**Myoelectric arm for below-elbow wearers**

**Who and why**
- Adults who have lost a hand below the elbow. They want a light electric hand with forearm and table stand, worked by their own muscle signals.
- We sell through limb-fitting clinics, which fit, adjust and repair it with hand tools. First version: left side.
- Volume: 100 a year, each fitted to one wearer.

**Fit**
- A scan of the stump is supplied. It is about 70 mm across at the elbow and 45 mm near its end, and reaches up to 150 mm past the elbow.
- The elbow must bend freely. No shoulder harness.
- Wrist to middle fingertip: 200 mm at most. Palm without thumb: 90 mm wide at most.
- Mass without stand: 700 g at most.
- Wrist stud: 1/2-20 UNF.

**Use**
- Make a fist, pinch and point. The thumb can face the fingers or lie aside.
- Carry 1 kg, even when a bag's handle hangs on one finger close to the palm.
- Thumb-to-finger pinch: at least 5 N.
- Fingers close fully within 2 s.
- A grip must hold when power is cut.
- The sound hand turns the wrist 80° each way. It then stays put against 1 N m.
- A knock on the backs of the fingers must not damage the drive.
- Taken off the wearer, the arm stands upright, even on a surface tilted by 10°.

**Power and safety**
- 7.4 V nominal, 22 W at most, like the arms clinics already service.
- 10 hours on a charge, with 100 grips and releases.
- One switch, in reach of the sound hand, stops all motion.
- Charging to IEC 60601-1. The hand must not move while it charges.

**Environment and service**
- Indoors and dry outdoors, with sweat at the skin. Taken off for wet work.
- A clinic can change a finger or its drive without returning the arm.

**Design reasoning**

**What the brief asks of the joints**

- A bag's handle lies about 20 mm past a knuckle and 7 mm in front of it. 9.81 N × 21 mm = 0.21 N m on one finger.
- With the elbow bent, the same kilogram hangs 323 mm from the elbow: 3.2 N m. The socket must carry this and about 1.1 N m from the arm's own weight.
- Pointing needs a finger that moves alone. Holding without power needs drives that can't be turned back.

**1. One motor behind each finger, in the palm**

A 12 × 10 mm gear motor is 24 mm long, plus 6 mm of shaft. The little finger's first link is 24 mm between hinges, and only about 27 mm if the hand is stretched to the 200 mm limit, so the motor can't lie in the finger. Motors in the forearm would need cords through a turning wrist. One shared motor can't point without clutches. So four motors lie side by side at the 20 mm finger pitch, each in its own knuckle block, and a fifth drives the thumb.

**2. A screw that locks, with links that only pull**

An efficient drive would need holding current. One motor at 0.91 A through 3.75 Ω (6 V / 1.6 A) burns 3.1 W, which empties a 5.9 Wh pack in under two hours. An M4 × 0.7 lead screw has a 3.6° lead and about 22% efficiency, so it locks.

- The bronze nut travels 9.3 mm for 90° of knuckle: 53:1 in all.
- Rated torque, averaged over the stroke: 0.021 N m × 53 × 0.22 − 0.03 for the return spring = 0.21 N m. At the current limit it is 0.49 N m.
- Speed: 590 rpm × 6 / 53 = 67°/s, so 1.35 s unloaded.

A rigid rod from nut to finger would send every knock into the screw. The two drive links therefore have slots with 9.7 mm of travel. The nut pulls the finger shut and a spring opens it; a knock on its back folds it shut while the nut stays still. An O-ring between nut and thrust cup keeps the returning nut from wedging.

**3. Crossed bars bend the outer joints**

Cords stretch and pull one way only. Two 1.5 mm phosphor bronze bars in each finger tie the middle and end joints to the knuckle in both directions. They run in a 2 mm slot in the mid-plane, on hardened pins.

**4. A thumb that swings round its own motor**

The thumb's motor stands in an 18 mm barrel, which the sound hand swings through 90°. Flexion needs a crosswise axis, so a worm turns a 22-tooth wheel, and a 12-tooth pinion turns a sector cut at 22 teeth a turn: 40:1.

- Torque: 0.041 N m × 40.3 × 0.33 = 0.55 N m rated, 1.16 N m at the limit.
- The end joint follows at about 0.8:1, so the tip's effective lever is 67 + 0.8 × 26 = 88 mm. The thumb presses with 6 N rated and 13 N at the limit.
- The worm locks too, so a blow could strip its teeth. The wheel sits on a cone under a disc spring and is set to slip at 1 N m, against 0.63 N m from the motor.

In a 13 N pinch the locked finger loads its screw with about 13 N × 151 mm / 5.9 mm = 330 N. This goes through a flanged bronze cup into the block; hardened cross pins take the opening thrust. The motors float in their sleeves and carry no thrust.

**5. A wrist held by rubber and springs**

A nut tightened directly on rubber loses its grip as the rubber creeps. Two nested wave springs press the hub on a rubber washer with 100 N. At a mean radius of 19 mm and a friction of 0.8 that holds 1.5 N m. A horizontal arm with 1 kg in the fingers tips the hand with some 1.3 N m; the springs resist with 100 N × 21 mm = 2.1 N m, so the hand doesn't tip off, though the rubber's far edge may come free. The 1/2-20 bolt has an 8 mm bore for the leads. A lug in an arc stops the turn at ±90°, before the leads wind up.

**6. The pack beside the stump**

Only 41 mm lies between wrist face and stump room, and the bolt takes 22 mm of it. A 54 mm pack can't stand there. It lies with the power board in a shell along the little-finger side, under a screwed lid.

**7. A socket that hooks over the elbow**

With no harness, two wings and a strap grip the elbow, with a window over its point. The wall is 2.6 mm, and brim and window end in a 5.6 mm bead that stiffens them and is blunt on the skin. Foam pads line the grip, and a knit sleeve covers the outside. Two muscle sensors sit in windows, pressed inward by foam under screwed covers, so they follow the skin by 0.7 mm.

**8. Supply and leads**

Four finger motors at 0.91 A and 6 V draw 22 W, so the thumb starts after them, and the controller caps the pack's current at 2.4 A. Two leads pass the bolt: two cores for power, four for signals. The main switch sits on the thumb side of the wrist and breaks the pack's plus lead. The charger input shuts the motor rail off.

Common magnetic charging plugs have their pins in a row along the middle, and pins 1.5 mm wide reach 0.75 mm to each side of it. The arm's socket has its two 1.2 mm contacts 1.9 mm off that line, one on each side. They begin at 1.3 mm, so such a plug misses them by 0.55 mm.

**Making a hundred a year**

- *Shells, links and blocks:* ABS, filament printed, since moulds don't pay at this volume. Finger links lie on their backs, so layers run along the finger. Pin holes are reamed, and thrust seats milled.
- *Socket:* nylon powder, printed in one piece from each wearer's scan, without supports.
- *Bars and drive links:* cut from hard bronze sheet, with reamed eyes.
- *Screws, nuts, cups, worm:* turned. The worm wheel and pinion are hobbed; the sector is milled because its arm stands in a hob's way. Worm, pinion and sector are case-hardened.
- *Fingertip caps:* silicone, pressed in a small mould, held by a bead in a groove.
- *Stand:* sawn and routed pine.
- *Return springs:* coiled from music wire.
- *Boards:* lacquered after soldering, with the plugs' sockets, the buzzer's sound hole and the calibration button masked.
- *Bought:* motors, dowel pins, spring washers, pack, sensors, switch, sleeve, and a charging socket made to order with the adapter's plug.

**Assembly and service**

1. Fit cup, screw, nut, O-ring and drive links in each knuckle block, then spring, pins and motor. Pin the finger on.
2. Set the thumb's slip, build the thumb into the palm shell, then set its swing friction.
3. Screw the hand board and four finger units to the back shell.
4. Set the wrist nut, pass the leads, and close the palm shell round the hub.
5. Fit sensors, liner and sleeve to the socket, then collar, pack and power board. Join the hand with three screws, and close the lid.

To change a finger, the clinic takes off the palm shell (four screws), undoes two screws on the back and pulls one plug.

**Check against the brief**

- Length 180 mm of 200, palm about 81 mm of 90: met.
- Mass about 620 g of 700 without stand: met as an estimate; to be weighed.
- Stump fit, free elbow and hold without harness: to be tested on each wearer.
- 1/2-20 UNF stud: met.
- Fist, pinch, point, thumb aside: met, as each finger has its own motor and knuckles and thumb swing turn 90°.
- 1 kg on one finger: met at the current limit, which gives at least 89 N × 4.7 mm − 0.04 = 0.38 N m against 0.21 N m; the screw then holds. Rated torque alone is too little: it falls to about 0.16 N m on the shut finger. Further out on the finger the payload is less. The socket's wings and strap are still to be worked out for 4.3 N m.
- Pinch 6 N against 5 N: met. At the 13 N limit the cup's flange presses the ABS with 330 N / 15 mm² = 22 MPa, so creep in a long, hard pinch is to be tested; if the cup sinks, its flange must grow.
- Fingers closed in 1.35 s of 2 s, unloaded: met on paper. The thumb follows and can add 1.3 s. The buyer must say whether the 2 s include it; if so, it must start sooner.
- Grip without power: met by screw and worm, which lock at 22% and 33% efficiency, both under half.
- Wrist ±90° against 80°: met. Holding 1.5 N m against 1 N m: to be tested on worn rubber.
- Knock on the fingers' backs: met by the slots, 9.7 mm for a 9.3 mm stroke. A fingertip bent backward is the weak side; a printed part may break at an estimated 20 to 25 N. The weakest section must be worked out and thickened before release.
- 7.4 V: met. 22 W: met on paper by the current cap, to be tested. Without it the finger motors could take 21.8 W and the boards 0.3 W, which is 0.1 W too much. That is 3 A, the full rating of fuse and switch, and a low pack would draw more. The cap of 2.4 A is 2.4 A × 8.4 V = 20.2 W on a full pack and leaves room for the error of its measurement; four fingers moving under full load together close more slowly for it, but keep their force, since stalled they take only 4 × 3.1 W = 12.4 W.
- 10 hours: the boards take 0.3 W × 10 h = 3.0 Wh, and 200 strokes of 22 W × 1.35 s + 5.5 W × 1.3 s = 37 J take 2.1 Wh, in all 5.1 of 5.9 Wh: met on paper with a new pack. One aged below 5.1 Wh must be replaced.
- One switch: met, as it cuts the pack from all motors.
- Charging: met only with an IEC 60601-1 adapter, since the arm has no isolation of its own. Another charger could give the wearer a shock, so the adapter comes with the arm, and its magnetic plug and the socket have a pin pattern that common chargers don't fit. Another plug held on askew could still touch a contact, so the arm's instructions forbid other chargers. This hazard stays open until a keyed recess keeps such plugs off. Motors are off while it charges.
- Stand: about 45 mm of foot beside a centre of mass some 170 mm up gives 15° against 10°; to be tested.
- Dry use and sweat: not yet shown. There are no seals, so water can enter. Lest it short the pack beside the stump, both boards are lacquered and their plugs filled with insulating grease, free of silicone and safe on ABS, which a clinic renews when it pulls one. A test with salt water must show whether bay and lead holes need seals.
- Finger change with hand tools: met.

Two more points are open. The controller must end opening strokes at 0.3 A, or the nut can jam on its O-ring. And the thumb's swing friction, under 84 N of springs, is still to be proved; if it slips, the clamp needs stronger ones.

design.py (build123d, millimetres) builds the pieces and their assembly, and ends with product, the parts list, where each made piece names the folder of its shop programs. Part 1 of 3:

FILE: design.py
"""Printed myoelectric forearm prosthesis, left side, on its wooden stand."""

import math
from bisect import bisect
from functools import cache
from itertools import accumulate

from build123d import *


# Heights count from the wrist. The back of the hand looks to -y, the thumb to +x.
WRIST_Z = 290  # above the floor, on the stand
PLAY = 0.3  # between printed faces that move
FIT = 0.2  # between printed faces that nest
PRESS = 0.05  # of metal in a drilled seat of ABS
WALL, LEAD_IN, GLUE = 2, 0.3, 0.1
FAR = 60  # overrun of cuts

# Fasteners
M2_CLEAR, M2_HEAD, M2_SINK, M2_INSERT = 2.4, 4.1, 4.5, 3
M3_CLEAR, M3_SINK, M3_INSERT, M3_INSERT_L = 3.4, 6.8, 4, 4
M2_INSERT_L = 3
TAP_PILOT = 1.7  # for tapping screws 2.2 x 6.5
BOSS_D = 6

# Plain dowel pins: their holes are reamed under size where they are tight, and over size where they run
PIN_D, CRANK_PIN_D, AXLE_D, REAM, STEEL_REAM = 2, 2.5, 3, 0.03, 0.02
CROSS_PIN_L = 14

# Fingers: knuckle x, y, z, fan angle, length of the first link
FINGERS = {
    "little": (-24.5, -3.5, 84, -3, 24),
    "ring": (-4.5, -6, 90, -2.5, 30),
    "middle": (15.5, -6, 93, -1, 35),
    "index": (35.5, -5.5, 90, 0, 30),
}
MIDDLE_L, TIP_L = 26, 26
LINK_W, MIDDLE_W, LINK_BACK, LINK_PALM, LINK_R = 13, 14, 7.5, 7, (4, 3)  # the last at the back and at the palm
KNUCKLE_RANGE, MIDDLE_RANGE, END_RANGE = 90, 90, 60

# Hinges: a tongue in a fork. Angles about a hinge count from the digit's line toward the palm
HUB_R, TONGUE_W, CHEEK_R, END_CHEEK_R = 5.5, 8, 6.9, 3.5
SLOT_W = TONGUE_W + 2 * PLAY
MITRE, END_MITRE = 46, 40  # each link's palm side is cut back by this angle
END_LUG = (7, 105)  # radius and angle of the fingertip's closing stop
KNUCKLE_TONGUE_W, KNUCKLE_HUB_R = 9, 3.3
RIB_W, RIB_L, RIB_BACK = 5.4, 6, 8.2  # the knuckle's opening stop

# Two crossed bars inside each finger bend its joints together; radius and angle of their pins about the hinges
FIRST_BAR, SECOND_BAR = ((4.5, -30), (4.5, 60)), ((3.4, -30), (4.8, 75))
BAR_T, BAR_W, BAR_EYE_R, BAR_SLOT, BAR_ROOM = 1.5, 2.4, 2, 2, (-5.7, 4.6)

# Lofted bodies are rows of z, x0, x1, y0, y1 and the fullness of the section (2: an ellipse) at the back and the palm
CAP_START, CAP_WALL, CAP_ARCH = 4.5, 1.1, (4, 3)  # the last: radius and height of the arch over the joint
CAP_BEAD, CAP_BEAD_Z = 0.5, (8, 10)
TIP_ROWS = [(-7, -6.9, 6.9, -7.6, 7.1, 3.6, 4), (4.5, -6.9, 6.9, -7.5, 7, 3.6, 4), (11, -6.1, 6.1, -6.7, 6.6, 3, 3), (18, -5.5, 5.5, -5.9, 6.1, 2.5, 2.5)]

# Knuckle block, about its hinge
SEAM_Z, KNUCKLE_R, BLOCK_W, KNUCKLE_W, CHEEK_FLAT = -15, 7, 19, 16, 1.6
HEAD_ROWS = [(SEAM_Z, -9.5, 9.5, -9.5, 13, 4, 10), (-9, -9.4, 9.4, -9.2, 13, 4, 10), (0, -8, 8, -7.8, 10, 4.5, 8), (8, -8, 8, -7.2, 9, 5, 6)]
NECK_X, NECK_BACK, NECK_PALM, SLEEVE_WALL = (-10, 2.9), -6.5, 13, 1.3
THRUST_PAD = (11.5, 9)  # on each side of the neck, round the thrust pins' seats
BACK_SCREW_X, BACK_SCREW_Y, BACK_SCREW_Z = -4.5, -9.2, (-19, -31)

# Gear motor N20, and what both kinds of drive share: a hub on its shaft, a cup for the closing thrust, two cross pins for the opening thrust
MOTOR_W, MOTOR_H, GEARBOX_L, MOTOR_L, TERMINAL = 12, 10, 9, 24, (4, 3)
SHAFT_D, SHAFT_FLAT, SHAFT_L = 3, 2.5, 6
MOTOR_PLAY, SHAFT_SEAT = 0.1, 3.9
SET_SCREW_D, SET_SCREW_L, SET_SCREW_Z = 2, 3, 1.9
CUP_D, CUP_L, CUP_BORE, CUP_FLOOR = 6, 2.5, 2.5, 1
CUP_FLANGE, CUP_SEAT_D, CUP_ROOM = 0.8, 4.1, 0.1  # the cup is pressed in by its body and bears on its flange, with room round the flange and behind the body
JOURNAL_D, JOURNAL_L, EDGE = 2.45, 1.7, 0.25
THRUST_PIN_X, THRUST_PIN_Z = 3.1, 1.2  # from the gearbox's face
END_FLOAT = 0.2  # between seats that are machined from one zero
MOTOR_GAP = THRUST_PIN_Z + PIN_D / 2 + END_FLOAT  # between gearbox and hub

# Finger drive: a lead screw M4, whose 3.6 degrees of lead lock it, pulls a crank on the first link by two drive links
SCREW_AT, SCREW_TILT = (-3.7, 5.9, -9.5), 7  # the back of the cup
SCREW_D, SCREW_PITCH, SCREW_L, SCREW_HUB, SCREW_RELIEF = 4, 0.7, 21.2, (8, 5), (3, 1.3)
NUT, NUT_Z, TRUNNION_L = (6.2, 6, 3), -5.2, 1.2
BUFFER_CORD = 1  # an O-ring on the screw, between cup and nut, keeps the returning nut from wedging
CRANK, CRANK_R, CRANK_PIN_L = (6.5, 45), 2.6, 16  # the pin is flush with one face of the first link, and stands through the outer drive link at the other
DRIVE_LINK_T, DRIVE_LINK_W, DRIVE_LINK_X, DRIVE_SLOT, DRIVE_ROOM = 1, 4.8, 3.7, 1.5, (-5.4, 2.7)

# Fold-away: the nut only pulls, in slots of the drive links, and a spring under the inner link's tab opens the finger. A knock on its back folds it shut
FOLD_SLOT, FOLD_ROOM = (2.7, 9.7), (8.6, -26.7)  # width and travel; the y and z that the folded links need
SPRING_AT, SPRING_D, SPRING_WIRE, SPRING_COILS = (3.5, -5.6, -19), 3.4, 0.4, 25  # its foot, about the lead screw
SPRING_L, SPRING_FREE, SPRING_PIN_L = 22.5, 33, 6  # 4 N on the straight finger, 7.6 on the shut one
SPRING_PIN_HOLE = SPRING_PIN_L + FIT  # with the reamer's run-out
TAB_REACH, TAB_H = 2.9, (1, 3.3)  # past the spring's axis; at its tip and its root
TAB_ROOM = SPRING_AT[1] - TAB_REACH - PLAY

# Palm
PALM_ROWS = [
    (1, -22, 22.5, -19, 19.5, 2.1, 2.1),
    (5, -25.5, 25.5, -20, 20.3, 2.3, 2.3),
    (11, -29, 29.5, -20.4, 20.5, 2.6, 2.7),
    (22, -33, 35, -20, 20.5, 3, 3.2),
    (33, -34.7, 38.5, -19.3, 20.1, 3.4, 3.6),
    (44, -35.3, 40.2, -18.3, 19.2, 3.7, 4.1),
    (56, -35.5, 42, -17.2, 16.5, 4, 5),
    (72, -35.5, 44.7, -16.2, 13, 4, 6),
    (88, -35.2, 44.7, -15, 11, 4, 6),
]
PALM_WIDEST, SPLIT_Y, PALM_TOP = -3, -1, -8  # the last counts from each knuckle
PALM_SCREWS, PALM_SCREW_Y = [(-18.5, 6.5), (18.5, 6.5), (-16.9, 65.3), (22.1, 73.2)], 4.5

# Thumb
SWING_AT, SWING_RANGE = (21, 11.5, 30), 90
THUMB_REACH, THUMB_LEAN, THUMB_L, THUMB_CURL = 23.5, 28, 42, 14
THUMB_OPEN, THUMB_SHUT = -27, 33
BASE_W, BASE_LOW, BASE_HIGH, LOBE_R, BASE_PEAK = 16, -12.5, 9, 9.5, (12, 35)
THUMB_BACK = [(-9.3, -7), (-11, 17), (-6.3, 50)]  # arcs through y, z
THUMB_BOW = [(3, 50), (10.6, 24), (3, -7)]
THUMB_LENS = [(6.2, 14), (8.7, 24), (4.8, 34), (1.7, 24)]
THUMB_SCREWS, THUMB_SCREW_L = [(-0.7, 15.3), (-6.5, 12.5), (-4, 25.5)], 4.5
PIVOT_HEAD, PIVOT_HEAD_H = 5.5, 1
THUMB_BAR, THUMB_BAR_W, THUMB_BAR_KNEE = (4, -90), 3, (-1, 31)

# Thumb drive, in the base: a worm, whose 4.8 degrees of lead lock it, turns a throated wheel; the wheel's pinion turns a sector on the thumb, 40 to 1
BARREL_R, BARREL_TOP, THUMB_MOTOR_Z, THUMB_SHAFT_L, STUB = 9, 19, 8.3, 9, (8, 3)
PRESSURE, BACKLASH, WHEEL_BACKLASH = 20, 0.06, 0.12  # off the teeth of each spur gear, and of the wheel
WORM_MODULE, WORM_D, WORM_JOURNAL_D, WORM_COLLAR_D, WORM_NECK_D = 0.6, 7.2, 4.95, 7.5, 5.5
WORM_COLLAR, WORM_THREAD, WORM_BEVEL = (2.55, 5.55), (7.4, 14.2), 0.75  # from the motor's end
WORM_BORE, WORM_L, WORM_SEAT = 9, WORM_THREAD[1] + JOURNAL_L, SHAFT_SEAT + THUMB_SHAFT_L - SHAFT_L
BUSH = (5, 10, 2.5)  # the worm's upper bearing, which takes its opening thrust to the pins
WHEEL_TEETH, WHEEL_D, WHEEL_W, WHEEL_AXLE_D = 22, 14.7, 3.6, 4
MODULE, PINION_TEETH, PINION_SHIFT, SECTOR_TEETH, SECTOR_SHIFT = 0.8, 12, 0.35, 22, -0.2
SECTOR_T, SECTOR_SPAN, SECTOR_HUB_R, SECTOR_EYE_R = 3, (-3, 2), 2.7, 2.3  # the span counts teeth from the one in mesh
SECTOR_PINS = [(9.8, 14), (9.8, 36)]
THUMB_TONGUE_W, LEAF_R = 10, 5.9

# Overload slip: a disc spring presses the wheel on a cone of the pinion. Its nut is set to 1 N m, one and a half times the motor's limit
CONE_D, CONE_TAPER, SLIP_THREAD, SLIP_NUT = 7, 0.5, (6, 0.75), (8, 2)  # the cone at the wheel's middle
SLIP_DISC, SLIP_DISC_SET = (6.2, 12.5, 0.7), 0.83  # 510 N

# The clamp that closes the thumb's swing bearing and covers its motor; disc springs under one screw keep its grip
CLAMP_Z, CLAMP_SEAT, CLAMP_GAP, CLAMP_EAR, CLAMP_DOME = (12.5, 23), -2, 0.5, 3.7, 28
CLAMP_SCREW_X, CLAMP_SCREW_Z = (-14.7, 13.3), 17.8
DISC, DISC_SET, DISCS, DISC_WASHER = (4.2, 8, 0.3), 0.425, 5, (4.3, 8, 0.5)  # each half flat: 84 N

# Wrist
HUB_D, HUB_Z, HUB_NECK_D = 42, (-1.5, 0.9, 3.5, 7), 24  # the disc's, neck's and flange's levels
HUB_FLANGE, HUB_ROOF = (27, 25), 9
WRIST_RANGE, LUG_R, LUG_ANGLE, LUG_H = 90, (12, 16), 60, 3.7
BOLT_D, BOLT_PITCH = 12.7, 1.27  # 1/2-20 UNF, the usual stud of a prosthetic hand
BOLT_AF, BOLT_HEAD, BOLT_L, BOLT_THREAD, BOLT_BORE = 18, 3, 26, 13, 8
BOLT_LEAD, BOLT_MOUTH, WASHER_BORE, RUBBER_T = 0.9, 0.5, 35, 1
CAP_TOP, SPRING_SEAT, LIFT = -2.5, -7, 0.3  # a pull lifts the hand this far before it is stopped
SPIGOT_R, SPIGOT_BORE_R, SPIGOT_END, SPIGOT_LEAD = 21, 16.5, -30, 0.6
WIRE_WAY_W, WIRE_WAY_TOP = 18, -23
WAVE, WAVE_SET, WAVES = (26.4, 31.6, 0.4), 1.6, 2  # nested; each is pressed down from 3 and gives 50 N
WRIST_SHIM, WRIST_PLATE, WRIST_WASHER, WRIST_NUT = (22, 32, 0.5), (13, 32, 1.5), (13, 24, 1), (19, 8)
WRIST_PLATE_Z = SPRING_SEAT - WRIST_SHIM[2] - WAVE_SET - (WAVES - 1) * WAVE[2]
CAP_SEAM = [(-30, -1), (-3, -13.5), (14, -22), (34, -26.5)]
CAP_SCREWS_AT, CAP_SCREW_R = [(65, -25.3), (122, -22), (180, -16)], 25  # angle and height
SWITCH_PIVOT, SWITCH_TILT = 0.75, 11
SWITCH_AT, SWITCH_RIM, SWITCH_CUT, SWITCH_PANEL = (26.5, 0, -19), (15, 10.5), (13.5, 8.5), 1.2

# Collar and side shell
SHELL_ROWS = [
    (-186, -19.5, 40, -32, 32, 2.4, 2.4),
    (-162, -24.5, 34, -29, 29, 2.8, 2.8),
    (-142, -30.5, 26, -26, 26, 3.2, 3.2),
    (-116, -33, 22, -24.5, 24.5, 3.3, 3.3),
    (-88, -34.3, 24, -24.5, 24.5, 3.3, 3.3),
    (-62, -33.7, 31, -26.5, 26.5, 3, 3),
    (-44, -32.5, 34, -28, 28, 2.4, 2.4),
    (-28, -30.5, 31.3, -26.7, 26.7, 2.2, 2.2),
    (-15, -27.5, 28, -25.3, 25.3, 2.1, 2.1),
    (CAP_TOP, -24.2, 24.2, -24, 24, 2, 2),
]
COLLAR_EDGE = [(40, -31.5), (12, -38), (-5, -42)]
SHELL_EDGE = [(-10.5, -50), (-11.3, -85), (-10, -140), (-7, -187)]
COLLAR_FLOOR, SOCKET_END = SPIGOT_END, -33
SOCKET_SCREWS, SIDE_SCREW_Z = [(9, 9.3), (9, -9.3), (-6, 11.5)], -113.5
SIDE_BOSS_D, SIDE_BOSS_X = 6.5, (-20.5, -17.7)  # the screw's head and the face of the socket's boss
BAY_FLOOR, BAY_Z, BAY_W, LID_X, LID_Z = -18.5, (-150, -34), 41, -25, (-152, -30)
LID_SCREWS = [(-30.5, 0, -46), (-27.6, 5.5, -148.6)]
TAIL_PEGS, TAIL_PEG_D, TAIL_PEG_X = (-14, 14), 3, -19.5
TAIL_TIP = [(-8, -187), (-26, -177)]
HOOD_AT, HOOD, HOOD_RISE = (-27.5, 0, -159), (18, 27), 8  # the charging socket's place; the hood runs on over the lid's end
CHARGE_SOCKET = (12.5, 6, 4)
PACK, PACK_R, PACK_Z, PACK_ROOM, TAPE_T = (10, 30, 54), 2.5, -80, 0.7, 0.5
GROMMET_D, GROMMET_L = 5.6, 10
LEAD_D, LEAD_HOLE, LEAD_EXIT, LEAD_WAY = 3, 5.4, (-15, 23, -145), (0.8, 0.55, -0.2)

# Socket, with the sleeve as its outer face
SOCKET_ROWS = [
    (-258, 20, 100, -35.5, 35.5, 2.3, 2.3),
    (-246, 7, 100, -38, 38, 2.3, 2.3),
    (-233, -4, 96, -40.5, 40.5, 2.3, 2.3),
    (-217, -13.5, 86, -42, 42, 2.15, 2.15),
    (-195, -17, 74, -42, 42, 2, 2),
    (-174, -16.5, 66, -40.5, 40.5, 2, 2),
    (-154, -16.5, 58, -38, 38, 2, 2),
    (-132, -16.5, 50.5, -35, 35, 2, 2),
    (-96, -16.5, 44, -30.5, 30.5, 2.1, 2.1),
    (-61, -16.5, 39.7, -27, 27, 2.1, 2.1),
    (-46, -16.3, 36.8, -25, 25, 2.1, 2.1),
    (SOCKET_END, -15, 30, -22.5, 22.5, 2.1, 2.1),
]
ELBOW_AT = (40, 0, -210)
ELBOW_RIM = [(72, -168), (62, -180), (60.5, -195), (63.5, -212.5), (68.5, -227.5), (68, -240), (59, -248.5), (42, -252.5), (24, -252), (8, -250.5)]
ELBOW_WINDOW, BEAD_R, BEAD_DEPTH = (38, -236.5, 8.5), 2.8, 1.4  # the window's round end; brim and window are rolled outward into a bead along these lines
SLEEVE_T, SLEEVE_START, SOCKET_T, SOCKET_FLOOR, LINER_T, LINER_Z = 1, -36, 2.6, 8, 3.5, (-254, -124)
SOCKET_SKIN, LINER_DEPTH = SLEEVE_T + 0.08, SLEEVE_T + SOCKET_T + 0.15  # under the sleeve's face
LINER_EDGE, LINER_GAP_X, LINER_GAP_ANGLE, LINER_MOUTH = 4, 35, 35, (46, 55)  # the last: x and diameter

# Muscle sensors, each under a mound of the sleeve. Foam under a screwed cover presses it on the lip of its window; the skin lifts it 0.7 at most, to the cover
ELECTRODE_AT, ELECTRODE_WAY = (7.5, 36.5, -200.5), (-0.45, 0.9, -0.05)  # levels count outward from here
MOUND_ROWS = [(-9, -19, 19, -23, 23, 3.5, 3.5), (-3, -16.5, 16.5, -22.3, 22.3, 3.5, 3.5), (1, -13.5, 13.5, -21.3, 21.3, 3.5, 3.5), (3.4, -10, 10, -18.8, 18.8, 3.5, 3.5)]
ELECTRODE, ELECTRODE_BACK, CONTACT_H, SENSOR_LIP, SENSOR_LIFT = (18, 27, 3), -2.8, 2.5, 0.9, 0.7
SENSOR_PAD, SENSOR_PAD_SET = (14, 22, 5), 3.7  # squeezed by 26 to 40 per cent
SENSOR_FRAME, COVER_RIM, COVER_EAR, COVER_SCREW = (22, 39), 1.3, 6.4, (16.3, 0.9)  # the last: y and z of a head
LEAD_ENTRY, LEAD_ENTRY_WAY = (7, 13.5, -4.3), (0.1, 0.9, 0.45)  # from the sensor outward

# Boards: size, screw holes, and each plug's place and turn
BOARD_T, BOARD_R = 1.2, 1
HAND_BOARD, HAND_BOARD_AT, HAND_BOARD_HOLES = (44, 29), (1, -13.7, 26.5), [(18.5, -11), (-18.5, 11)]
POWER_BOARD, POWER_BOARD_AT, POWER_BOARD_HOLES = (32, 28), (-21.5, 0, -131), [(-6.3, -10.7), (6.3, -10.7)]
POWER_BOARD_RESTS = [(-13.5, 12), (2, 12), (13.5, 12)]  # behind the plugs
MOTOR_PLUGS = {"little": (18, -3), "ring": (11, -10.5), "middle": (-11.5, -10.5), "index": (-18, -3), "thumb": (4.5, -10.5)}
HAND_SUPPLY_PLUG, HAND_SIGNAL_PLUG = (-3.5, -9.5), (5, -3.5)
BATTERY_PLUG, SWITCH_PLUG, SUPPLY_PLUG, SIGNAL_PLUG = (1.5, 10.4, 0), (11.3, 10.4, 0), (-9.8, 10.4, 0), (-3.5, -3.4, 0)
SENSOR_PLUGS, CHARGE_PLUG = [(12.2, -5, 0), (-12.2, -5, 0)], (0, -11, 180)
LAMP_AT, BUTTON_AT, LIGHT_PIPE, PINHOLE = (4.5, 0.8), (4.5, -4.5), (3, 6.4), 1.8  # charging lamps and calibration button
SH, PICO = (1, 3, 4.25, 2.9), (1.5, 5.25, 6.1, 2)  # JST SH and Molex Pico-Lock: pitch, width beyond the pins, depth, height
PLUG_OUT, CORE_D = 1.5, 1.1

# Stand
BEAM, BEAM_SPLAY, STAND_AT, BEAM_X = (21, 215, 43), 5, (25, 15, 0), 54
BOARD_Y, BOARD_Z = (-90, 100), (14, 32)
POST, POST_FOOT, POST_LEAN = (20, 32), 16, 8  # inside the socket
BEAM_SCREW_Y, POST_SCREW_Y = (-55, 55), 7
WOOD_SCREW_L, WOOD_PILOT, WOOD_CLEAR, WOOD_HEAD = 40, 2.2, 3.5, 6

ABOVE = (Align.CENTER, Align.CENTER, Align.MIN)
BELOW = (Align.CENTER, Align.CENTER, Align.MAX)


def sin(degrees):
    return math.sin(math.radians(degrees))


def cos(degrees):
    return math.cos(math.radians(degrees))


def tan(degrees):
    return math.tan(math.radians(degrees))


def polar(r, angle):
    """The y and z of a point near a hinge."""
    return r * sin(angle), r * cos(angle)


def facing(origin, way):
    """A place whose z looks along way."""
    return Location(Plane(origin, z_dir=way))


def spot(place, x=0, y=0, z=0):
    return (place * Pos(x, y, z)).position


def block(x, y, z, mode=Mode.ADD):
    """A box between two values on each axis, as a feature of the part in work."""
    with Locations((sum(x) / 2, sum(y) / 2, sum(z) / 2)):
        Box(abs(x[1] - x[0]), abs(y[1] - y[0]), abs(z[1] - z[0]), mode=mode)


def post(places, d, length, mode=Mode.ADD):
    """A cylinder from each place along its z; backward if the length is negative."""
    with Locations(*places):
        Cylinder(d / 2, abs(length), align=ABOVE if length > 0 else BELOW, mode=mode)


def bore(places, d, length):
    post(places, d, length, Mode.SUBTRACT)


def lead_in(places, d, size=LEAD_IN, mode=Mode.SUBTRACT):
    """Chamfers the mouths of holes that run against z from these places."""
    with Locations(*places):
        Cone(d / 2, d / 2 + size, size, align=BELOW, mode=mode)


def seat(places, d, depth):
    """Holes with a lead-in, for inserts and pins."""
    bore(places, d, -depth)
    lead_in(places, d)


def cross_hole(at, d, width):
    """A pin's hole along x, at this y and z, with a lead-in at both faces."""
    ends = [Pos(side * width / 2, *at) * Rot(0, side * 90, 0) for side in (-1, 1)]
    bore([Pos(-width, *at) * ALONG_X], d, 2 * width)
    lead_in(ends, d)


def sink(places, depth, clear=M2_CLEAR, head=M2_SINK):
    """Seats for countersunk screws whose heads lie at these places."""
    bore(places, clear, -depth)
    bore(places, head, 6)
    lead_in(places, clear, (head - clear) / 2)


# Lofted bodies


def outline_at(z, x0, x1, y0, y1, n_back, n_palm, widest):
    """Two half superellipses that meet at the widest line."""
    x, half, edges = (x0 + x1) / 2, (x1 - x0) / 2, []
    for high, n in ((y0 - widest, n_back), (y1 - widest, n_palm)):
        turns = [k * 180 / 400 for k in range(401)]
        fine = [Vector(x + half * math.copysign(abs(cos(t)) ** (2 / n), cos(t)), widest + high * (sin(t) ** (2 / n) if 0 < t < 180 else 0), z) for t in turns]
        run = [0, *accumulate((b - a).length for a, b in zip(fine, fine[1:]))]
        spots = [(bisect(run, s := run[-1] * k / 14) - 1, s) for k in range(1, 14)]
        points = [fine[0], *(fine[i] + (fine[i + 1] - fine[i]) * ((s - run[i]) / (run[i + 1] - run[i])) for i, s in spots), fine[-1]]
        ways = [Vector(0, math.copysign(run[-1] / 14, way * high), 0) for way in (1, -1)]
        edges.append(Edge.make_spline(points, ways, parameters=list(range(15)), scale=False))
    return Wire(edges)


def even(rows, count):
    """Rows at even steps, on curves that pass through the given ones and never overshoot them."""
    steps = [math.hypot(b[0] - a[0], max(abs(v - u) for u, v in zip(a[1:5], b[1:5]))) for a, b in zip(rows, rows[1:])]
    rates = [[(v - u) / h for u, v in zip(a, b)] for a, b, h in zip(rows, rows[1:], steps)]
    slopes = [rates[0], *([2 * p * q / (p + q) if p * q > 0 else 0 for p, q in zip(a, b)] for a, b in zip(rates, rates[1:])), rates[-1]]
    out = []
    for i in range(count):
        s, k = i * sum(steps) / (count - 1), 0
        while k < len(steps) - 1 and s > steps[k]:
            s, k = s - steps[k], k + 1
        t, h = s / steps[k], steps[k]
        out.append([(1 + 2 * t) * (1 - t) ** 2 * a + t * (1 - t) ** 2 * h * p + t * t * (3 - 2 * t) * b + t * t * (t - 1) * h * q for a, b, p, q in zip(rows[k], rows[k + 1], slopes[k], slopes[k + 1])])
    return out


def body(rows, wall=0, widest=0, count=16):
    """A smooth solid along z through the rows, or the one that lies a wall inside it."""
    rows = even(rows, count)
    near = [(rows[max(k - 1, 0)], rows[min(k + 1, count - 1)]) for k in range(count)]
    inner = [(r[0], *(r[i] + wall * math.hypot(1, (b[i] - a[i]) / (b[0] - a[0])) * (1 if i % 2 else -1) for i in range(1, 5)), *r[5:]) for r, (a, b) in zip(rows, near)]
    return Solid.make_loft([outline_at(*r, widest) for r in inner])


@cache
def tip_body(grow=0, start=None):
    """The fingertip with its round end: bare, or grown by the cap's wall."""
    rows = [(z, x0 - grow, x1 + grow, y0 - grow, y1 + grow, *n) for z, x0, x1, y0, y1, *n in TIP_ROWS if start is None or z >= start]
    z, x0, x1, y0, y1, n, _ = rows[-1]
    rise = TIP_L - CAP_WALL + grow - z
    dome = [(z + rise * sin(a) / sin(78), x0 * cos(a), x1 * cos(a), y0 * cos(a) ** 0.75, y1 * cos(a) ** 0.75, n, n) for a in (25, 45, 62, 78)]
    return body(rows + dome, count=14)


@cache
def palm_body(wall=0):
    return body(PALM_ROWS, wall, PALM_WIDEST, 14)


@cache
def shell_body(wall=0):
    return body(SHELL_ROWS, wall, count=20)


@cache
def socket_body(wall=0):
    return body(SOCKET_ROWS, wall, count=22)


# Places

WRIST = Pos(0, 0, WRIST_Z)
KNUCKLES = {name: Pos(x, y, z) * Rot(0, fan, 0) for name, (x, y, z, fan, _) in FINGERS.items()}
TURNED = Rot(0, 180, 0)  # at the middle joint the tongue points to the fingertip
ALONG_X = Rot(0, 90, 0)
TO_BACK, TO_PALM = Rot(90, 0, 0), Rot(-90, 0, 0)
SCREW = Pos(*SCREW_AT) * Rot(-SCREW_TILT, 0, 0)
SCREW_END = -CUP_FLOOR - SCREW_L
CUP_SHOULDER = CUP_FLANGE - CUP_L
CUP_STEPS = {"flange": (CUP_SHOULDER, CUP_D + CUP_ROOM), "body": (CUP_ROOM, CUP_SEAT_D)}  # floor and diameter of its seat, about a cup
FINGER_MOTOR = SCREW * Pos(0, 0, SCREW_END - MOTOR_GAP) * Rot(0, 0, 90)
THRUST_PINS = [Pos(side * THRUST_PIN_X, 0, THRUST_PIN_Z) * TO_PALM for side in (-1, 1)]  # about a motor
NUT_PIN = tuple(spot(SCREW, z=NUT_Z))[1:]
SPRING = SCREW * Pos(*SPRING_AT)
SPRING_PIN = SPRING * Pos(NECK_X[1] - SPRING.position.X, 0, -PIN_D / 2) * ALONG_X
BACK_SCREWS = [Pos(BACK_SCREW_X, BACK_SCREW_Y, z) * TO_BACK for z in BACK_SCREW_Z]
BACK_INSERTS = [Pos(BACK_SCREW_X, NECK_BACK, z) * TO_BACK for z in BACK_SCREW_Z]
SWING = Pos(*SWING_AT)
THUMB_JOINT = Location(Plane((THUMB_REACH, 0, 0), x_dir=(0, 1, 0), z_dir=(sin(THUMB_LEAN), 0, cos(THUMB_LEAN))))
THUMB_END = Pos(0, 0, THUMB_L) * Rot(-THUMB_CURL, 0, 0)
THUMB_SCREW_SEATS = [Pos(-BAR_SLOT / 2 - FIT - THUMB_SCREW_L, y, z) * Rot(0, -90, 0) for y, z in THUMB_SCREWS]
THUMB_MOTOR = Pos(0, 0, THUMB_MOTOR_Z) * TURNED
WORM = THUMB_MOTOR * Pos(0, 0, MOTOR_GAP)
BUSH_SEAT, THUMB_CUP = [WORM * Pos(0, 0, z) for z in (WORM_COLLAR[0] - END_FLOAT, WORM_L + CUP_FLOOR)]
WORM_SCREW_Z = sum(WORM_COLLAR) / 2
HELIX = math.degrees(math.asin(WORM_MODULE / WORM_D))
WORM_LEAD = math.pi * WORM_MODULE / cos(HELIX)
WORM_CENTRES = (WORM_D + WHEEL_TEETH * WORM_MODULE / cos(HELIX)) / 2
PINION_R, SECTOR_R = MODULE * (PINION_TEETH / 2 + PINION_SHIFT), MODULE * (SECTOR_TEETH / 2 + SECTOR_SHIFT)
SECTOR_X = -THUMB_TONGUE_W / 2, SECTOR_T - THUMB_TONGUE_W / 2
WHEEL_DROP = math.degrees(math.acos((THUMB_REACH - WORM_CENTRES) / (PINION_R + SECTOR_R)))
MESH = 90 + THUMB_LEAN + WHEEL_DROP  # where the pinion lies, seen from the thumb's hinge
SECTOR_GAPS = [MESH + (k - 0.5) * 360 / SECTOR_TEETH for k in range(SECTOR_SPAN[0], SECTOR_SPAN[1] + 2)]
WHEEL_AT = polar(PINION_R + SECTOR_R, MESH)
WORM_GROOVE = WORM.position.Z + (PINION_R + SECTOR_R) * sin(WHEEL_DROP) - WORM_LEAD / 2  # where the turn starts that the wheel's tooth lies in
CLAMP_SEATS = [Pos(x, CLAMP_SEAT, CLAMP_SCREW_Z) * TO_PALM for x in CLAMP_SCREW_X]
PALM_JOINTS = [Pos(x, SPLIT_Y, z) * TO_PALM for x, z in PALM_SCREWS]
HAND_BOARD_PLACE = Location(Plane(HAND_BOARD_AT, x_dir=(-1, 0, 0), z_dir=(0, 1, 0)))
POWER_BOARD_PLACE = Location(Plane(POWER_BOARD_AT, x_dir=(0, -1, 0), z_dir=(-1, 0, 0)))
HAND_BOARD_SEATS = [HAND_BOARD_PLACE * Pos(*at) for at in HAND_BOARD_HOLES]
POWER_BOARD_SEATS = [POWER_BOARD_PLACE * Pos(*at) for at in POWER_BOARD_HOLES]
LAMP, BUTTON = [POWER_BOARD_PLACE * Pos(*at, BOARD_T + 1.5) for at in (LAMP_AT, BUTTON_AT)]
SWITCH = Location(Plane(SWITCH_AT, x_dir=(0, -1, 0), z_dir=(1, 0, 0)))
CAP_SCREWS = [Rot(0, 0, a) * Pos(CAP_SCREW_R, 0, z) * ALONG_X for a, z in CAP_SCREWS_AT]
CAP_INSERTS = [at * Pos(0, 0, SPIGOT_R - LEAD_IN - CAP_SCREW_R) for at in CAP_SCREWS]
SOCKET_SEATS = [Pos(x, y, SOCKET_END) for x, y in SOCKET_SCREWS]
SIDE_SCREW, SIDE_INSERT = [facing((x, 0, SIDE_SCREW_Z), (-1, 0, 0)) for x in SIDE_BOSS_X]
PACK_PLACE = Pos(BAY_FLOOR - TAPE_T - PACK[0] / 2, 0, PACK_Z)
LID_HEADS = [facing(at, (-1, 0, 0)) for at in LID_SCREWS]
LID_INSERTS = [at * Pos(0, 0, -2.6) for at in LID_HEADS]
CHARGE = Location(Plane(HOOD_AT, x_dir=(0, 1, 0), z_dir=(-cos(15), 0, -sin(15))))
ELECTRODES = [Location(Plane((x, side * y, z), x_dir=(-side * v, u, 0), z_dir=(u, side * v, w))) for (x, y, z), (u, v, w) in [(ELECTRODE_AT, ELECTRODE_WAY)] for side in (-1, 1)]
COVER_SEAT = ELECTRODE_BACK + SENSOR_LIFT
COVER_HEADS, COVER_INSERTS = [[Pos(0, side * COVER_SCREW[0], z) for side in (-1, 1)] for z in (COVER_SCREW[1], COVER_SEAT)]  # about a sensor
LEAD_EXITS = [facing((LEAD_EXIT[0], side * LEAD_EXIT[1], LEAD_EXIT[2]), (LEAD_WAY[0], side * LEAD_WAY[1], LEAD_WAY[2])) for side in (-1, 1)]
LEAD_ENTRIES = [at * facing(*[(side * x, y, z) for x, y, z in (LEAD_ENTRY, LEAD_ENTRY_WAY)]) for side, at in zip((1, -1), ELECTRODES)]
GROMMETS = [at * Pos(0, 0, -6) for at in LEAD_EXITS] + [at * Pos(0, 0, 3.2) for at in LEAD_ENTRIES]  # each from its inner end
STAND = Pos(*STAND_AT)


# Digits


def fan(r, start, end):
    """A slice of a disc between two angles, for a side view."""
    with BuildSketch() as piece:
        Circle(r)
        Polygon((0, 0), *[polar(2 * r, end + (start - end) * k / 4) for k in range(5)], align=None, mode=Mode.INTERSECT)
    return piece.sketch


def kidney(r, start, end, width):
    """The room in which a pin swings about a hinge, for a side view."""
    with BuildSketch() as room:
        with BuildLine() as way:
            ThreePointArc(*[polar(r, a) for a in (start, (start + end) / 2, end)])
        SlotArc(way.line.edge(), width)
    return room.sketch


def link_section(width, z):
    with BuildSketch(Plane.XY.offset(z)) as outline:
        with Locations((0, (LINK_PALM - LINK_BACK) / 2)):
            Rectangle(width, LINK_PALM + LINK_BACK)
        for corners, r in zip(outline.vertices().group_by(Axis.Y), LINK_R):
            fillet(corners, r)
    return outline.sketch


def sides(width):
    """The two planes from which the room beside a tongue is cut, both looking to +x."""
    return [Plane.YZ.offset(width / 2), Plane.YZ.offset(-width / 2 - FAR)]


def first_link(length):
    (anchor_r, anchor_a), (pin_r, pin_a) = FIRST_BAR
    back, palm = BAR_ROOM
    with BuildPart() as link:
        extrude(link_section(LINK_W, 0), amount=length + HUB_R + 1)
        with BuildSketch(Plane.YZ):  # shoulders at the knuckle
            Circle(KNUCKLE_R + PLAY)
            Rectangle(FAR, 8)
            add(fan(FAR, 90 - MITRE, 180))
        extrude(amount=LINK_W, both=True, mode=Mode.SUBTRACT)
        with BuildSketch(Plane.YZ):  # tongue and crank
            Circle(KNUCKLE_HUB_R)
            with Locations(polar(*CRANK)):
                Circle(CRANK_R)
            Polygon((-KNUCKLE_HUB_R, 0), polar(KNUCKLE_HUB_R, CRANK[1] + 84), (6.4, 2.7), (6.4, 10), (-KNUCKLE_HUB_R, 10), align=None)
        extrude(amount=KNUCKLE_TONGUE_W / 2, both=True)
        post([Pos(-LINK_W / 2, *polar(*CRANK)) * ALONG_X], 2 * CRANK_R, LINK_W)  # carries the crank pin out to the outer drive link
        with BuildSketch(Plane.YZ):  # the rib lies on the knuckle block when the finger is straight
            Polygon((-RIB_BACK, -RIB_L), (-2, -RIB_L), (0, 0), (0, 9), (0.2 - LINK_BACK, 9), (-RIB_BACK, 3), align=None)
        extrude(amount=RIB_W / 2, both=True)
        with BuildSketch(Plane.YZ):  # the first bar's anchor pin passes here
            add(kidney(anchor_r, anchor_a - KNUCKLE_RANGE, anchor_a, PIN_D + 2 * FIT))
        extrude(amount=LINK_W, both=True, mode=Mode.SUBTRACT)
        with BuildSketch(Plane.YZ):  # tongue of the middle joint, clear of the bar's pin
            with Locations((0, length)):
                add(fan(16, -90, 90 + MITRE))
                Circle(HUB_R, mode=Mode.SUBTRACT)
                add(kidney(pin_r + 0.7, pin_a + 2, pin_a + MIDDLE_RANGE, 3.9))
        extrude(amount=LINK_W, both=True, mode=Mode.SUBTRACT)
        with BuildSketch(*sides(TONGUE_W)):
            with Locations((0, length)):
                Circle(CHEEK_R + PLAY)
                Rectangle(FAR, 5)
        extrude(amount=FAR, mode=Mode.SUBTRACT)
        with BuildSketch(Plane.YZ):  # room for the bars and the inner drive link
            eye = anchor_r + BAR_EYE_R + PLAY
            Polygon((-eye, -4.7), (-3, -4.7), (-3, -RIB_L), (FAR, -RIB_L), (FAR, 7.5), (palm, 7.5), (palm, length - 7), (FAR, length - 7), (FAR, FAR), (back, FAR), (back, 7), (-eye, 4), align=None)
        extrude(amount=BAR_SLOT / 2, both=True, mode=Mode.SUBTRACT)
        cross_hole((0, 0), AXLE_D + REAM, KNUCKLE_TONGUE_W)
        cross_hole(polar(*CRANK), CRANK_PIN_D - REAM, LINK_W)
        cross_hole((0, length), PIN_D + REAM, TONGUE_W)
        cross_hole(beyond(length, SECOND_BAR[0]), PIN_D - REAM, TONGUE_W)
    return link.part


def beyond(length, pin):
    """The y and z of a pin near the far hinge of a link."""
    y, z = polar(*pin)
    return y, z + length


def make_short_first_link():
    return first_link(FINGERS["little"][4])


def make_first_link():
    return first_link(FINGERS["index"][4])


def make_long_first_link():
    return first_link(FINGERS["middle"][4])


def end_fork(low, high):
    """What a link that runs along -z loses to take a fingertip, which stops on it at these two angles."""
    with BuildPart() as cut:
        with BuildSketch(Plane.YZ):
            add(fan(16, low - 90, high + 70))
            Circle(END_CHEEK_R, mode=Mode.SUBTRACT)
        extrude(amount=MIDDLE_W, both=True)
        with BuildSketch(Plane.YZ):
            Circle(HUB_R + PLAY)
            add(fan(END_LUG[0] + PLAY, 0, END_LUG[1] + high))
        extrude(amount=SLOT_W / 2, both=True)
    return cut.part


def make_middle_link():
    back, palm = BAR_ROOM
    with BuildPart() as link:
        extrude(link_section(MIDDLE_W, -CHEEK_R - 1), amount=MIDDLE_L + CHEEK_R + HUB_R)
        with BuildSketch(Plane.YZ):  # round cheeks
            add(fan(16, 90 - MITRE, 270))
            Circle(CHEEK_R, mode=Mode.SUBTRACT)
        extrude(amount=MIDDLE_W, both=True, mode=Mode.SUBTRACT)
        with BuildSketch(Plane.YZ):  # slot; its back stops the straight finger
            add(fan(16, 90 - MITRE, 270))
            Circle(HUB_R + PLAY)
        extrude(amount=SLOT_W / 2, both=True, mode=Mode.SUBTRACT)
        add(end_fork(0, END_RANGE).moved(Pos(0, 0, MIDDLE_L)), mode=Mode.SUBTRACT)
        block((-BAR_SLOT / 2, BAR_SLOT / 2), (back, palm), (0, MIDDLE_L), Mode.SUBTRACT)
        block((-BAR_SLOT / 2, BAR_SLOT / 2), (0, FAR), (0, 7.5), Mode.SUBTRACT)
        for at in ((0, 0), polar(*FIRST_BAR[1]), (0, MIDDLE_L)):
            cross_hole(at, PIN_D - REAM, MIDDLE_W)
    return link.part


@cache
def tip_core():
    """The fingertip with the groove that holds its cap's bead."""
    with BuildPart() as groove:
        block((-FAR, FAR), (-FAR, FAR), CAP_BEAD_Z)
        add(tip_body(-CAP_BEAD), mode=Mode.SUBTRACT)
    with BuildPart() as core:
        add(tip_body())
        add(groove.part, mode=Mode.SUBTRACT)
    return core.part


def make_tip_link():
    with BuildPart() as link:
        add(tip_core())
        with BuildSketch(Plane.YZ):  # tongue, with the lug that stops the shut joint
            add(fan(16, 90 - END_MITRE, 270))
            Circle(HUB_R, mode=Mode.SUBTRACT)
            add(fan(END_LUG[0], 0, END_LUG[1]), mode=Mode.SUBTRACT)
        extrude(amount=MIDDLE_W, both=True, mode=Mode.SUBTRACT)
        with BuildSketch(*sides(TONGUE_W)):
            add(fan(16, 90 - END_MITRE, 270))
            Circle(END_CHEEK_R + PLAY)
        extrude(amount=FAR, mode=Mode.SUBTRACT)
        block((-BAR_SLOT / 2, BAR_SLOT / 2), (-2.5, FAR), (-FAR, 3.7), Mode.SUBTRACT)
        cross_hole((0, 0), PIN_D + REAM, TONGUE_W)
        cross_hole(polar(*SECOND_BAR[1]), PIN_D - REAM, TONGUE_W)
    return link.part


def make_tip_cap():
    r, z = CAP_ARCH
    with BuildPart() as cap:
        add(tip_body(CAP_WALL, CAP_START))
        add(tip_core(), mode=Mode.SUBTRACT)
        bore([Pos(0, 0, z) * TO_BACK], 2 * r, FAR)
    return cap.part


def laid(x, start, end):
    """The place of a flat bar that runs between two pins, in the plane at x."""
    return Location(Plane((x, *start), x_dir=(0, end[0] - start[0], end[1] - start[1]), z_dir=(1, 0, 0)))


def bar(pins, t, width, eye_r, hole, knee=None):
    """A flat bar with an eye at each end, straight or bent in its plane."""
    length = math.dist(*pins)
    bend = [] if knee is None else [tuple(spot(laid(0, *pins).inverse(), 0, *knee))[:2]]
    line = [Vector(point) for point in ((0, 0), *bend, (length, 0))]
    with BuildPart() as flat:
        with BuildSketch(Plane.XY.offset(-t / 2)) as outline:
            for start, end in zip(line, line[1:]):
                SlotCenterPoint((start + end) / 2, end, width)
            with Locations(line[0], line[-1]):
                Circle(eye_r)
                Circle(hole / 2, mode=Mode.SUBTRACT)
        extrude(amount=t)
    return flat.part


def first_bar_pins(length):
    return polar(*FIRST_BAR[0]), beyond(length, FIRST_BAR[1])


SECOND_BAR_PINS = polar(*SECOND_BAR[0]), beyond(MIDDLE_L, SECOND_BAR[1])
THUMB_BAR_PINS = polar(*THUMB_BAR), beyond(THUMB_L, (SECOND_BAR[1][0], SECOND_BAR[1][1] + THUMB_CURL))
DRIVE_LINK_PINS = NUT_PIN, polar(*CRANK)


def finger_bar(pins):
    return bar(pins, BAR_T, BAR_W, BAR_EYE_R, PIN_D + REAM)


def make_short_first_bar():
    return finger_bar(first_bar_pins(FINGERS["little"][4]))


def make_first_bar():
    return finger_bar(first_bar_pins(FINGERS["index"][4]))


def make_long_first_bar():
    return finger_bar(first_bar_pins(FINGERS["middle"][4]))


def make_second_bar():
    return finger_bar(SECOND_BAR_PINS)


def make_thumb_bar():
    return bar(THUMB_BAR_PINS, BAR_T, THUMB_BAR_W, BAR_EYE_R, PIN_D + REAM, THUMB_BAR_KNEE)


def slotted_link(tab=False):
    """A drive link, from the nut's trunnion to the crank pin."""
    length, (slot_w, travel), (tip, root) = math.dist(*DRIVE_LINK_PINS), FOLD_SLOT, TAB_H
    spring_top = laid(0, *DRIVE_LINK_PINS).inverse() * SPRING * Pos(0, 0, SPRING_L)
    with BuildPart() as link:
        with BuildSketch(Plane.XY.offset(-DRIVE_LINK_T / 2)):
            SlotCenterPoint((length / 2, 0), (length, 0), DRIVE_LINK_W)
            if tab:
                Polygon(*[tuple(spot(spring_top, 0, y, z))[:2] for y, z in ((-TAB_REACH, 0), (SPRING_D, 0), (SPRING_D, root), (-TAB_REACH, tip))], align=None)
            SlotCenterPoint((travel / 2, 0), (travel, 0), slot_w, mode=Mode.SUBTRACT)
            with Locations((length, 0)):
                Circle((CRANK_PIN_D + REAM) / 2, mode=Mode.SUBTRACT)
        extrude(amount=DRIVE_LINK_T)
    return link.part


def make_drive_link():
    return slotted_link()


def make_inner_drive_link():
    return slotted_link(tab=True)


def make_return_spring():
    return ring(SPRING_D - 2 * SPRING_WIRE, SPRING_D, SPRING_L)


def motor_room(length, grow=0):
    """The sleeve in which a gearbox floats without turning, about the motor, as a solid."""
    wide, high = MOTOR_W + 2 * (MOTOR_PLAY + grow), MOTOR_H + 2 * (MOTOR_PLAY + grow)
    with BuildPart() as room:
        with Locations((0, 0, FIT)):
            Box(wide, high, length + FIT, align=BELOW)
        Box(2 * (THRUST_PIN_X + PLAY) + PIN_D, high, THRUST_PIN_Z, align=ABOVE)  # the thrust pins cross the narrow way, into both walls
        with BuildSketch(Plane.XY.offset(-length)):  # lead-in
            Rectangle(wide + 2 * LEAD_IN, high + 2 * LEAD_IN)
        extrude(amount=LEAD_IN, taper=45)
    return room.part


def cartridge_neck(grow=0):
    """The part of a knuckle block that lies inside the palm, as a solid."""
    (x0, x1), side, end = NECK_X, MOTOR_W / 2 + MOTOR_PLAY + SLEEVE_WALL + grow, SCREW_END - MOTOR_GAP - GEARBOX_L - grow
    with BuildPart() as neck:
        with BuildSketch(Plane.YZ.offset(x0 - grow)):
            back = (NECK_BACK - spot(SCREW, z=end).Y) / cos(SCREW_TILT)
            tail = [tuple(spot(SCREW, 0, y, z))[1:] for y, z in ((back, end), (side, end), (side, SCREW_END))]
            Polygon((NECK_BACK, SEAM_Z), *tail, (tail[-1][0], SEAM_Z), align=None)
        extrude(amount=x1 - x0 + 2 * grow)
        corners = [edge for edge in neck.edges() if abs((edge % 0).Z) > 0.95]
        chamfer([edge for edge in corners if edge.center().Y > 0], 1.2)
        chamfer(neck.edges().group_by(Axis.Y)[0].filter_by(Axis.Z), 1.5)
        with Locations(SCREW * Pos(SPRING_AT[0], TAB_ROOM)):  # a rib over the tab's way in
            block((-SPRING_D / 2 - grow, SPRING_D / 2 + grow), (-1 - grow, 1), (end, SCREW_END + grow))
        with BuildSketch(Plane(FINGER_MOTOR * Pos(0, 0, -1) * TO_PALM)):
            RectangleRounded(*[size + 2 * grow for size in THRUST_PAD], 2)
        extrude(amount=CROSS_PIN_L / 2 + grow, both=True)
    return neck.part


def cup_seat(place):
    """The stepped seat of a thrust cup whose back lies at this place."""
    for floor, d in CUP_STEPS.values():
        bore([place * Pos(0, 0, floor)], d, -CUP_L - floor)

def make_knuckle_block():
    floor, side = -LINK_PALM - 0.5, KNUCKLE_HUB_R + PLAY
    outer = SCREW_AT[0] - DRIVE_LINK_X + DRIVE_SLOT / 2
    with BuildPart() as knuckle:
        add(body(HEAD_ROWS, count=6))
        with BuildSketch(Plane.YZ):  # round cheeks; the land on the palm side stops the shut finger
            Polygon((-FAR, 0), (-FAR, -4), (-9, -4), (-KNUCKLE_R, 0), (0, 0), (0, FAR), (-FAR, FAR), align=None)
            Polygon((0, 0), (KNUCKLE_R, 0), (KNUCKLE_R, FAR), (0, FAR), align=None)
            Circle(KNUCKLE_R, mode=Mode.SUBTRACT)
            Polygon((CHEEK_FLAT, floor), (7.6, floor), (7.6, -LINK_PALM), (FAR, -LINK_PALM), (FAR, FAR), (CHEEK_FLAT, FAR), align=None)
            Circle(CRANK[0] - CRANK_R - PLAY, mode=Mode.SUBTRACT)  # the crank swings round this
        extrude(amount=BLOCK_W, both=True, mode=Mode.SUBTRACT)
        block((-KNUCKLE_TONGUE_W / 2 - PLAY, KNUCKLE_TONGUE_W / 2 + PLAY), (-side, 7), (floor, FAR), Mode.SUBTRACT)
        block((-RIB_W / 2 - PLAY, RIB_W / 2 + PLAY), (-FAR, 0), (-RIB_L, FAR), Mode.SUBTRACT)  # its floor stops the first link's rib
        block((-FAR, outer), (1, 7), (floor, FAR), Mode.SUBTRACT)  # the outer drive link passes here
        cross_hole((0, 0), AXLE_D - REAM, KNUCKLE_W)
        cross_hole(polar(*FIRST_BAR[0]), PIN_D - REAM, KNUCKLE_W)
        add(cartridge_neck())
        slots = [(x - DRIVE_SLOT / 2, x + DRIVE_SLOT / 2) for x in (-DRIVE_LINK_X, DRIVE_LINK_X)]
        with Locations(SCREW):  # the drive slides in from the wrist end
            block((-DRIVE_LINK_X, DRIVE_LINK_X), (-NUT[1] / 2 - FIT, NUT[1] / 2 + FIT), (-FAR, -CUP_L), Mode.SUBTRACT)
            block((-DRIVE_LINK_X, DRIVE_LINK_X), (-CUP_D / 4, CUP_D / 4), (-FAR, CUP_SHOULDER), Mode.SUBTRACT)
            block(slots[1], (TAB_ROOM, 0), (-FAR, 4), Mode.SUBTRACT)
            for slot in slots:
                block(slot, DRIVE_ROOM, (-FAR, 4), Mode.SUBTRACT)
        for slot in slots:
            block([SCREW_AT[0] + x for x in slot], (NUT_PIN[0], FOLD_ROOM[0]), (FOLD_ROOM[1], floor), Mode.SUBTRACT)
        cup_seat(SCREW)
        bore([SPRING * Pos(0, 0, SPRING_L)], SPRING_D + 2 * FIT, -FAR)
        bore([SPRING_PIN], PIN_D - REAM, -SPRING_PIN_HOLE)
        bore([FINGER_MOTOR * Pos(0, 0, MOTOR_GAP + SET_SCREW_Z) * TO_PALM], M2_CLEAR, FAR)  # for the set screw and its key
        bore([SCREW * Pos(0, 0, SCREW_END + SCREW_HUB[1] + PLAY)], SCREW_HUB[0] + 2 * PLAY, -FAR)
        add(motor_room(GEARBOX_L).moved(FINGER_MOTOR), mode=Mode.SUBTRACT)
        bore([FINGER_MOTOR * at * Pos(0, 0, -FAR / 2) for at in THRUST_PINS], PIN_D - REAM, FAR)
        lead_in([FINGER_MOTOR * at * Pos(0, 0, CROSS_PIN_L / 2) for at in THRUST_PINS], PIN_D - REAM)
        seat(BACK_INSERTS, M2_INSERT, M2_INSERT_L + 0.6)
    return knuckle.part


def drive_hub(depth=SHAFT_SEAT, screw_z=SET_SCREW_Z):
    """The seat of a motor's shaft, and the set screw that bears on its flat."""
    seat([TURNED], SHAFT_D, depth)
    bore([Pos(0, 0, screw_z) * TO_PALM], SET_SCREW_D, FAR)


def make_lead_screw():
    (hub_d, hub_l), (relief_d, relief_l) = SCREW_HUB, SCREW_RELIEF
    with BuildPart() as screw:
        post([(0, 0, hub_l + relief_l)], SCREW_D, SCREW_L - JOURNAL_L - hub_l - relief_l)
        chamfer(screw.edges().sort_by(Axis.Z)[-1], 2 * EDGE)
        post([(0, 0, 0)], hub_d, hub_l)
        post([(0, 0, 0)], relief_d, hub_l + relief_l)
        post([(0, 0, 0)], JOURNAL_D, SCREW_L)
        chamfer(screw.edges().sort_by(Axis.Z)[-1], EDGE)
        drive_hub()
    return screw.part


def make_drive_nut():
    with BuildPart() as nut:
        Cylinder((CRANK_PIN_D - REAM) / 2, NUT[0] + 2 * TRUNNION_L, rotation=(0, 90, 0))
        chamfer(nut.edges().filter_by(GeomType.CIRCLE).sort_by(Axis.X)[-1], EDGE)
        Box(*NUT)
        Cylinder(SCREW_D / 2, FAR, mode=Mode.SUBTRACT)
    return nut.part


def make_thrust_cup():
    with BuildPart() as cup:
        post([(0, 0, 0)], CUP_SEAT_D + PRESS, -CUP_L)
        chamfer(cup.edges().sort_by(Axis.Z)[-1], EDGE)
        post([(0, 0, -CUP_L)], CUP_D, CUP_FLANGE)
        seat([Pos(0, 0, -CUP_L) * TURNED], CUP_BORE, CUP_L - CUP_FLOOR)
    return cup.part


def tooth_gap(module, teeth, shift, backlash=BACKLASH, helix=0, rise=0, milled=False):
    """The gap that follows a gear's tooth on +x. A worm wheel's flanks rise round the worm; a milled gap has a round root."""
    pitch = teeth * module / cos(helix) / 2
    base, root, middle = pitch * cos(PRESSURE), pitch + (shift - 1.25) * module, pitch + shift * module + rise

    def flank(r, side):
        roll = math.acos(min(1, base / r))
        half = 90 / teeth + math.degrees((backlash / 2 - (middle - pitch) * tan(PRESSURE)) / pitch + math.tan(roll) - roll - tan(PRESSURE)) + PRESSURE
        return r * cos(half), side * r * sin(half)

    with BuildSketch() as gap:
        with BuildLine():
            low, high = [ThreePointArc(*[flank(r, side) for r in (max(base, middle - module), middle, middle + 1.15 * module)]) for side in (-1, 1)]
            ThreePointArc(low @ 1, ((low @ 1).length, 0), high @ 1)
            if milled:
                ThreePointArc(low @ 0, (root, 0), high @ 0)
            else:
                Polyline(low @ 0, flank(root, -1), flank(root, 1), high @ 0)
        make_face()
    return gap.face().rotate(Axis.Z, 180 / teeth)


def all_round(shape, count):
    return [shape.rotate(Axis.Z, k * 360 / count) for k in range(count)]


def toothed(teeth, shift):
    """The face of a spur gear, with a tooth on +x."""
    with BuildSketch() as face:
        Circle(MODULE * (teeth / 2 + shift + 1))
        add(all_round(tooth_gap(MODULE, teeth, shift), teeth), mode=Mode.SUBTRACT)
    return face.face()


def make_worm_wheel():
    levels, twist = [k * (WHEEL_W + FIT) / 4 for k in range(-2, 3)], math.degrees(tan(HELIX) / (WORM_CENTRES - WORM_D / 2))
    with BuildPart() as gap:
        loft([tooth_gap(WORM_MODULE, WHEEL_TEETH, 0, WHEEL_BACKLASH, HELIX, math.hypot(WORM_D / 2, z) - WORM_D / 2).moved(Pos(0, 0, z) * Rot(0, 0, twist * z)) for z in levels])
    with BuildPart() as wheel:
        with BuildSketch(Plane.XZ):
            low, high = -WHEEL_W / 2, WHEEL_W / 2
            Polygon((cone_r(low), low), (WHEEL_D / 2, low), (WHEEL_D / 2, high), (cone_r(high), high), align=None)
            with Locations((WORM_CENTRES, 0)):  # throat
                Circle(WORM_D / 2 - WORM_MODULE, mode=Mode.SUBTRACT)
        revolve(axis=Axis.Z)
        add(all_round(gap.part, WHEEL_TEETH), mode=Mode.SUBTRACT)
    return wheel.part


def cone_r(z):
    return (CONE_D - CONE_TAPER * z) / 2


def make_pinion():
    low, shoulder = SECTOR_X
    with BuildPart() as pinion:
        post([(0, 0, 0)], SLIP_THREAD[0], -low)
        chamfer(pinion.edges().sort_by(Axis.Z)[-1], LEAD_IN)
        Cone(cone_r(shoulder), cone_r(-shoulder), -2 * shoulder)
        with BuildSketch(Plane.XY.offset(low)):
            add(toothed(PINION_TEETH, PINION_SHIFT))
        extrude(amount=SECTOR_T)
        bore([(0, 0, low)], WHEEL_AXLE_D + REAM, FAR)
    return pinion.part


def sector_outline():
    """The sector's side view before its teeth are cut: hub, rim, and the arm to its two pins."""
    (pin_r, near), (_, far) = SECTOR_PINS
    with BuildSketch() as outline:
        add(fan(SECTOR_R - 1.25 * MODULE, near, SECTOR_GAPS[-1]))
        add(kidney(pin_r, near, far, 2 * SECTOR_EYE_R))
        Circle(SECTOR_HUB_R)
        for _, angle in SECTOR_PINS:
            with Locations(polar(pin_r / 2, angle)):
                Rectangle(2 * SECTOR_EYE_R, pin_r, rotation=-angle)
        fillet(outline.vertices().sort_by_distance((0, 0, 0))[:2] + outline.vertices().sort_by_distance(polar(SECTOR_R, 60))[:1], 1.5)
        add(fan(SECTOR_R + MODULE, SECTOR_GAPS[0], SECTOR_GAPS[-1]))
    return outline.sketch


def sector_gap():
    return tooth_gap(MODULE, SECTOR_TEETH, SECTOR_SHIFT, milled=True).rotate(Axis.Z, -180 / SECTOR_TEETH)


def sector_holes():
    return [((0, 0), AXLE_D + REAM), *[(polar(*pin), CRANK_PIN_D - STEEL_REAM) for pin in SECTOR_PINS]]


def make_sector():
    with BuildPart() as sector:
        with BuildSketch(Plane.YZ.offset(SECTOR_X[0])):
            add(sector_outline())
            add([sector_gap().rotate(Axis.Z, 90 - angle) for angle in SECTOR_GAPS], mode=Mode.SUBTRACT)
        extrude(amount=SECTOR_T)
        for at, d in sector_holes():
            bore([Pos(SECTOR_X[0], *at) * ALONG_X], d, SECTOR_T)
    return sector.part


def make_worm():
    (collar, neck), (start, end), r = WORM_COLLAR, WORM_THREAD, WORM_D / 2
    groove = [(r + depth * WORM_MODULE, side * (WORM_LEAD / 4 + depth * WORM_MODULE * tan(PRESSURE))) for depth, side in ((-1.25, -1), (2, -1), (2, 1), (-1.25, 1))]
    with BuildPart() as turn:
        with BuildSketch(Plane.XZ):
            Polygon(*groove, align=None)
        sweep(path=Helix(WORM_LEAD, WORM_LEAD, r, mode=Mode.PRIVATE), is_frenet=True)
    with BuildPart() as worm:
        with BuildSketch(Plane.XZ):  # both ends of the thread are bevelled
            root, tip = WORM_NECK_D / 2, r + WORM_MODULE
            Polygon((0, start), (root, start), (tip, start + WORM_BEVEL), (tip, end - WORM_BEVEL), (root, end), (0, end), align=None)
        revolve(axis=Axis.Z)
        for k in range(-1, 4):
            add(turn.part.moved(Pos(0, 0, WORM_GROOVE + k * WORM_LEAD)), mode=Mode.SUBTRACT)
        post([(0, 0, 0)], WORM_JOURNAL_D, collar)
        post([(0, 0, collar)], WORM_COLLAR_D, neck - collar)
        post([(0, 0, neck)], WORM_NECK_D, start - neck)
        post([(0, 0, end)], JOURNAL_D, JOURNAL_L)
        chamfer([worm.edges().sort_by(Axis.Z)[k] for k in (0, -1)], EDGE)
        drive_hub(WORM_SEAT, WORM_SCREW_Z)
    return worm.part


def make_worm_bush():
    inner, outer, length = BUSH
    with BuildPart() as bush:
        post([(0, 0, 0)], outer, -length)
        chamfer(bush.edges().sort_by(Axis.Z)[-1], FIT)
        seat([(0, 0, 0)], inner, length)
    return bush.part
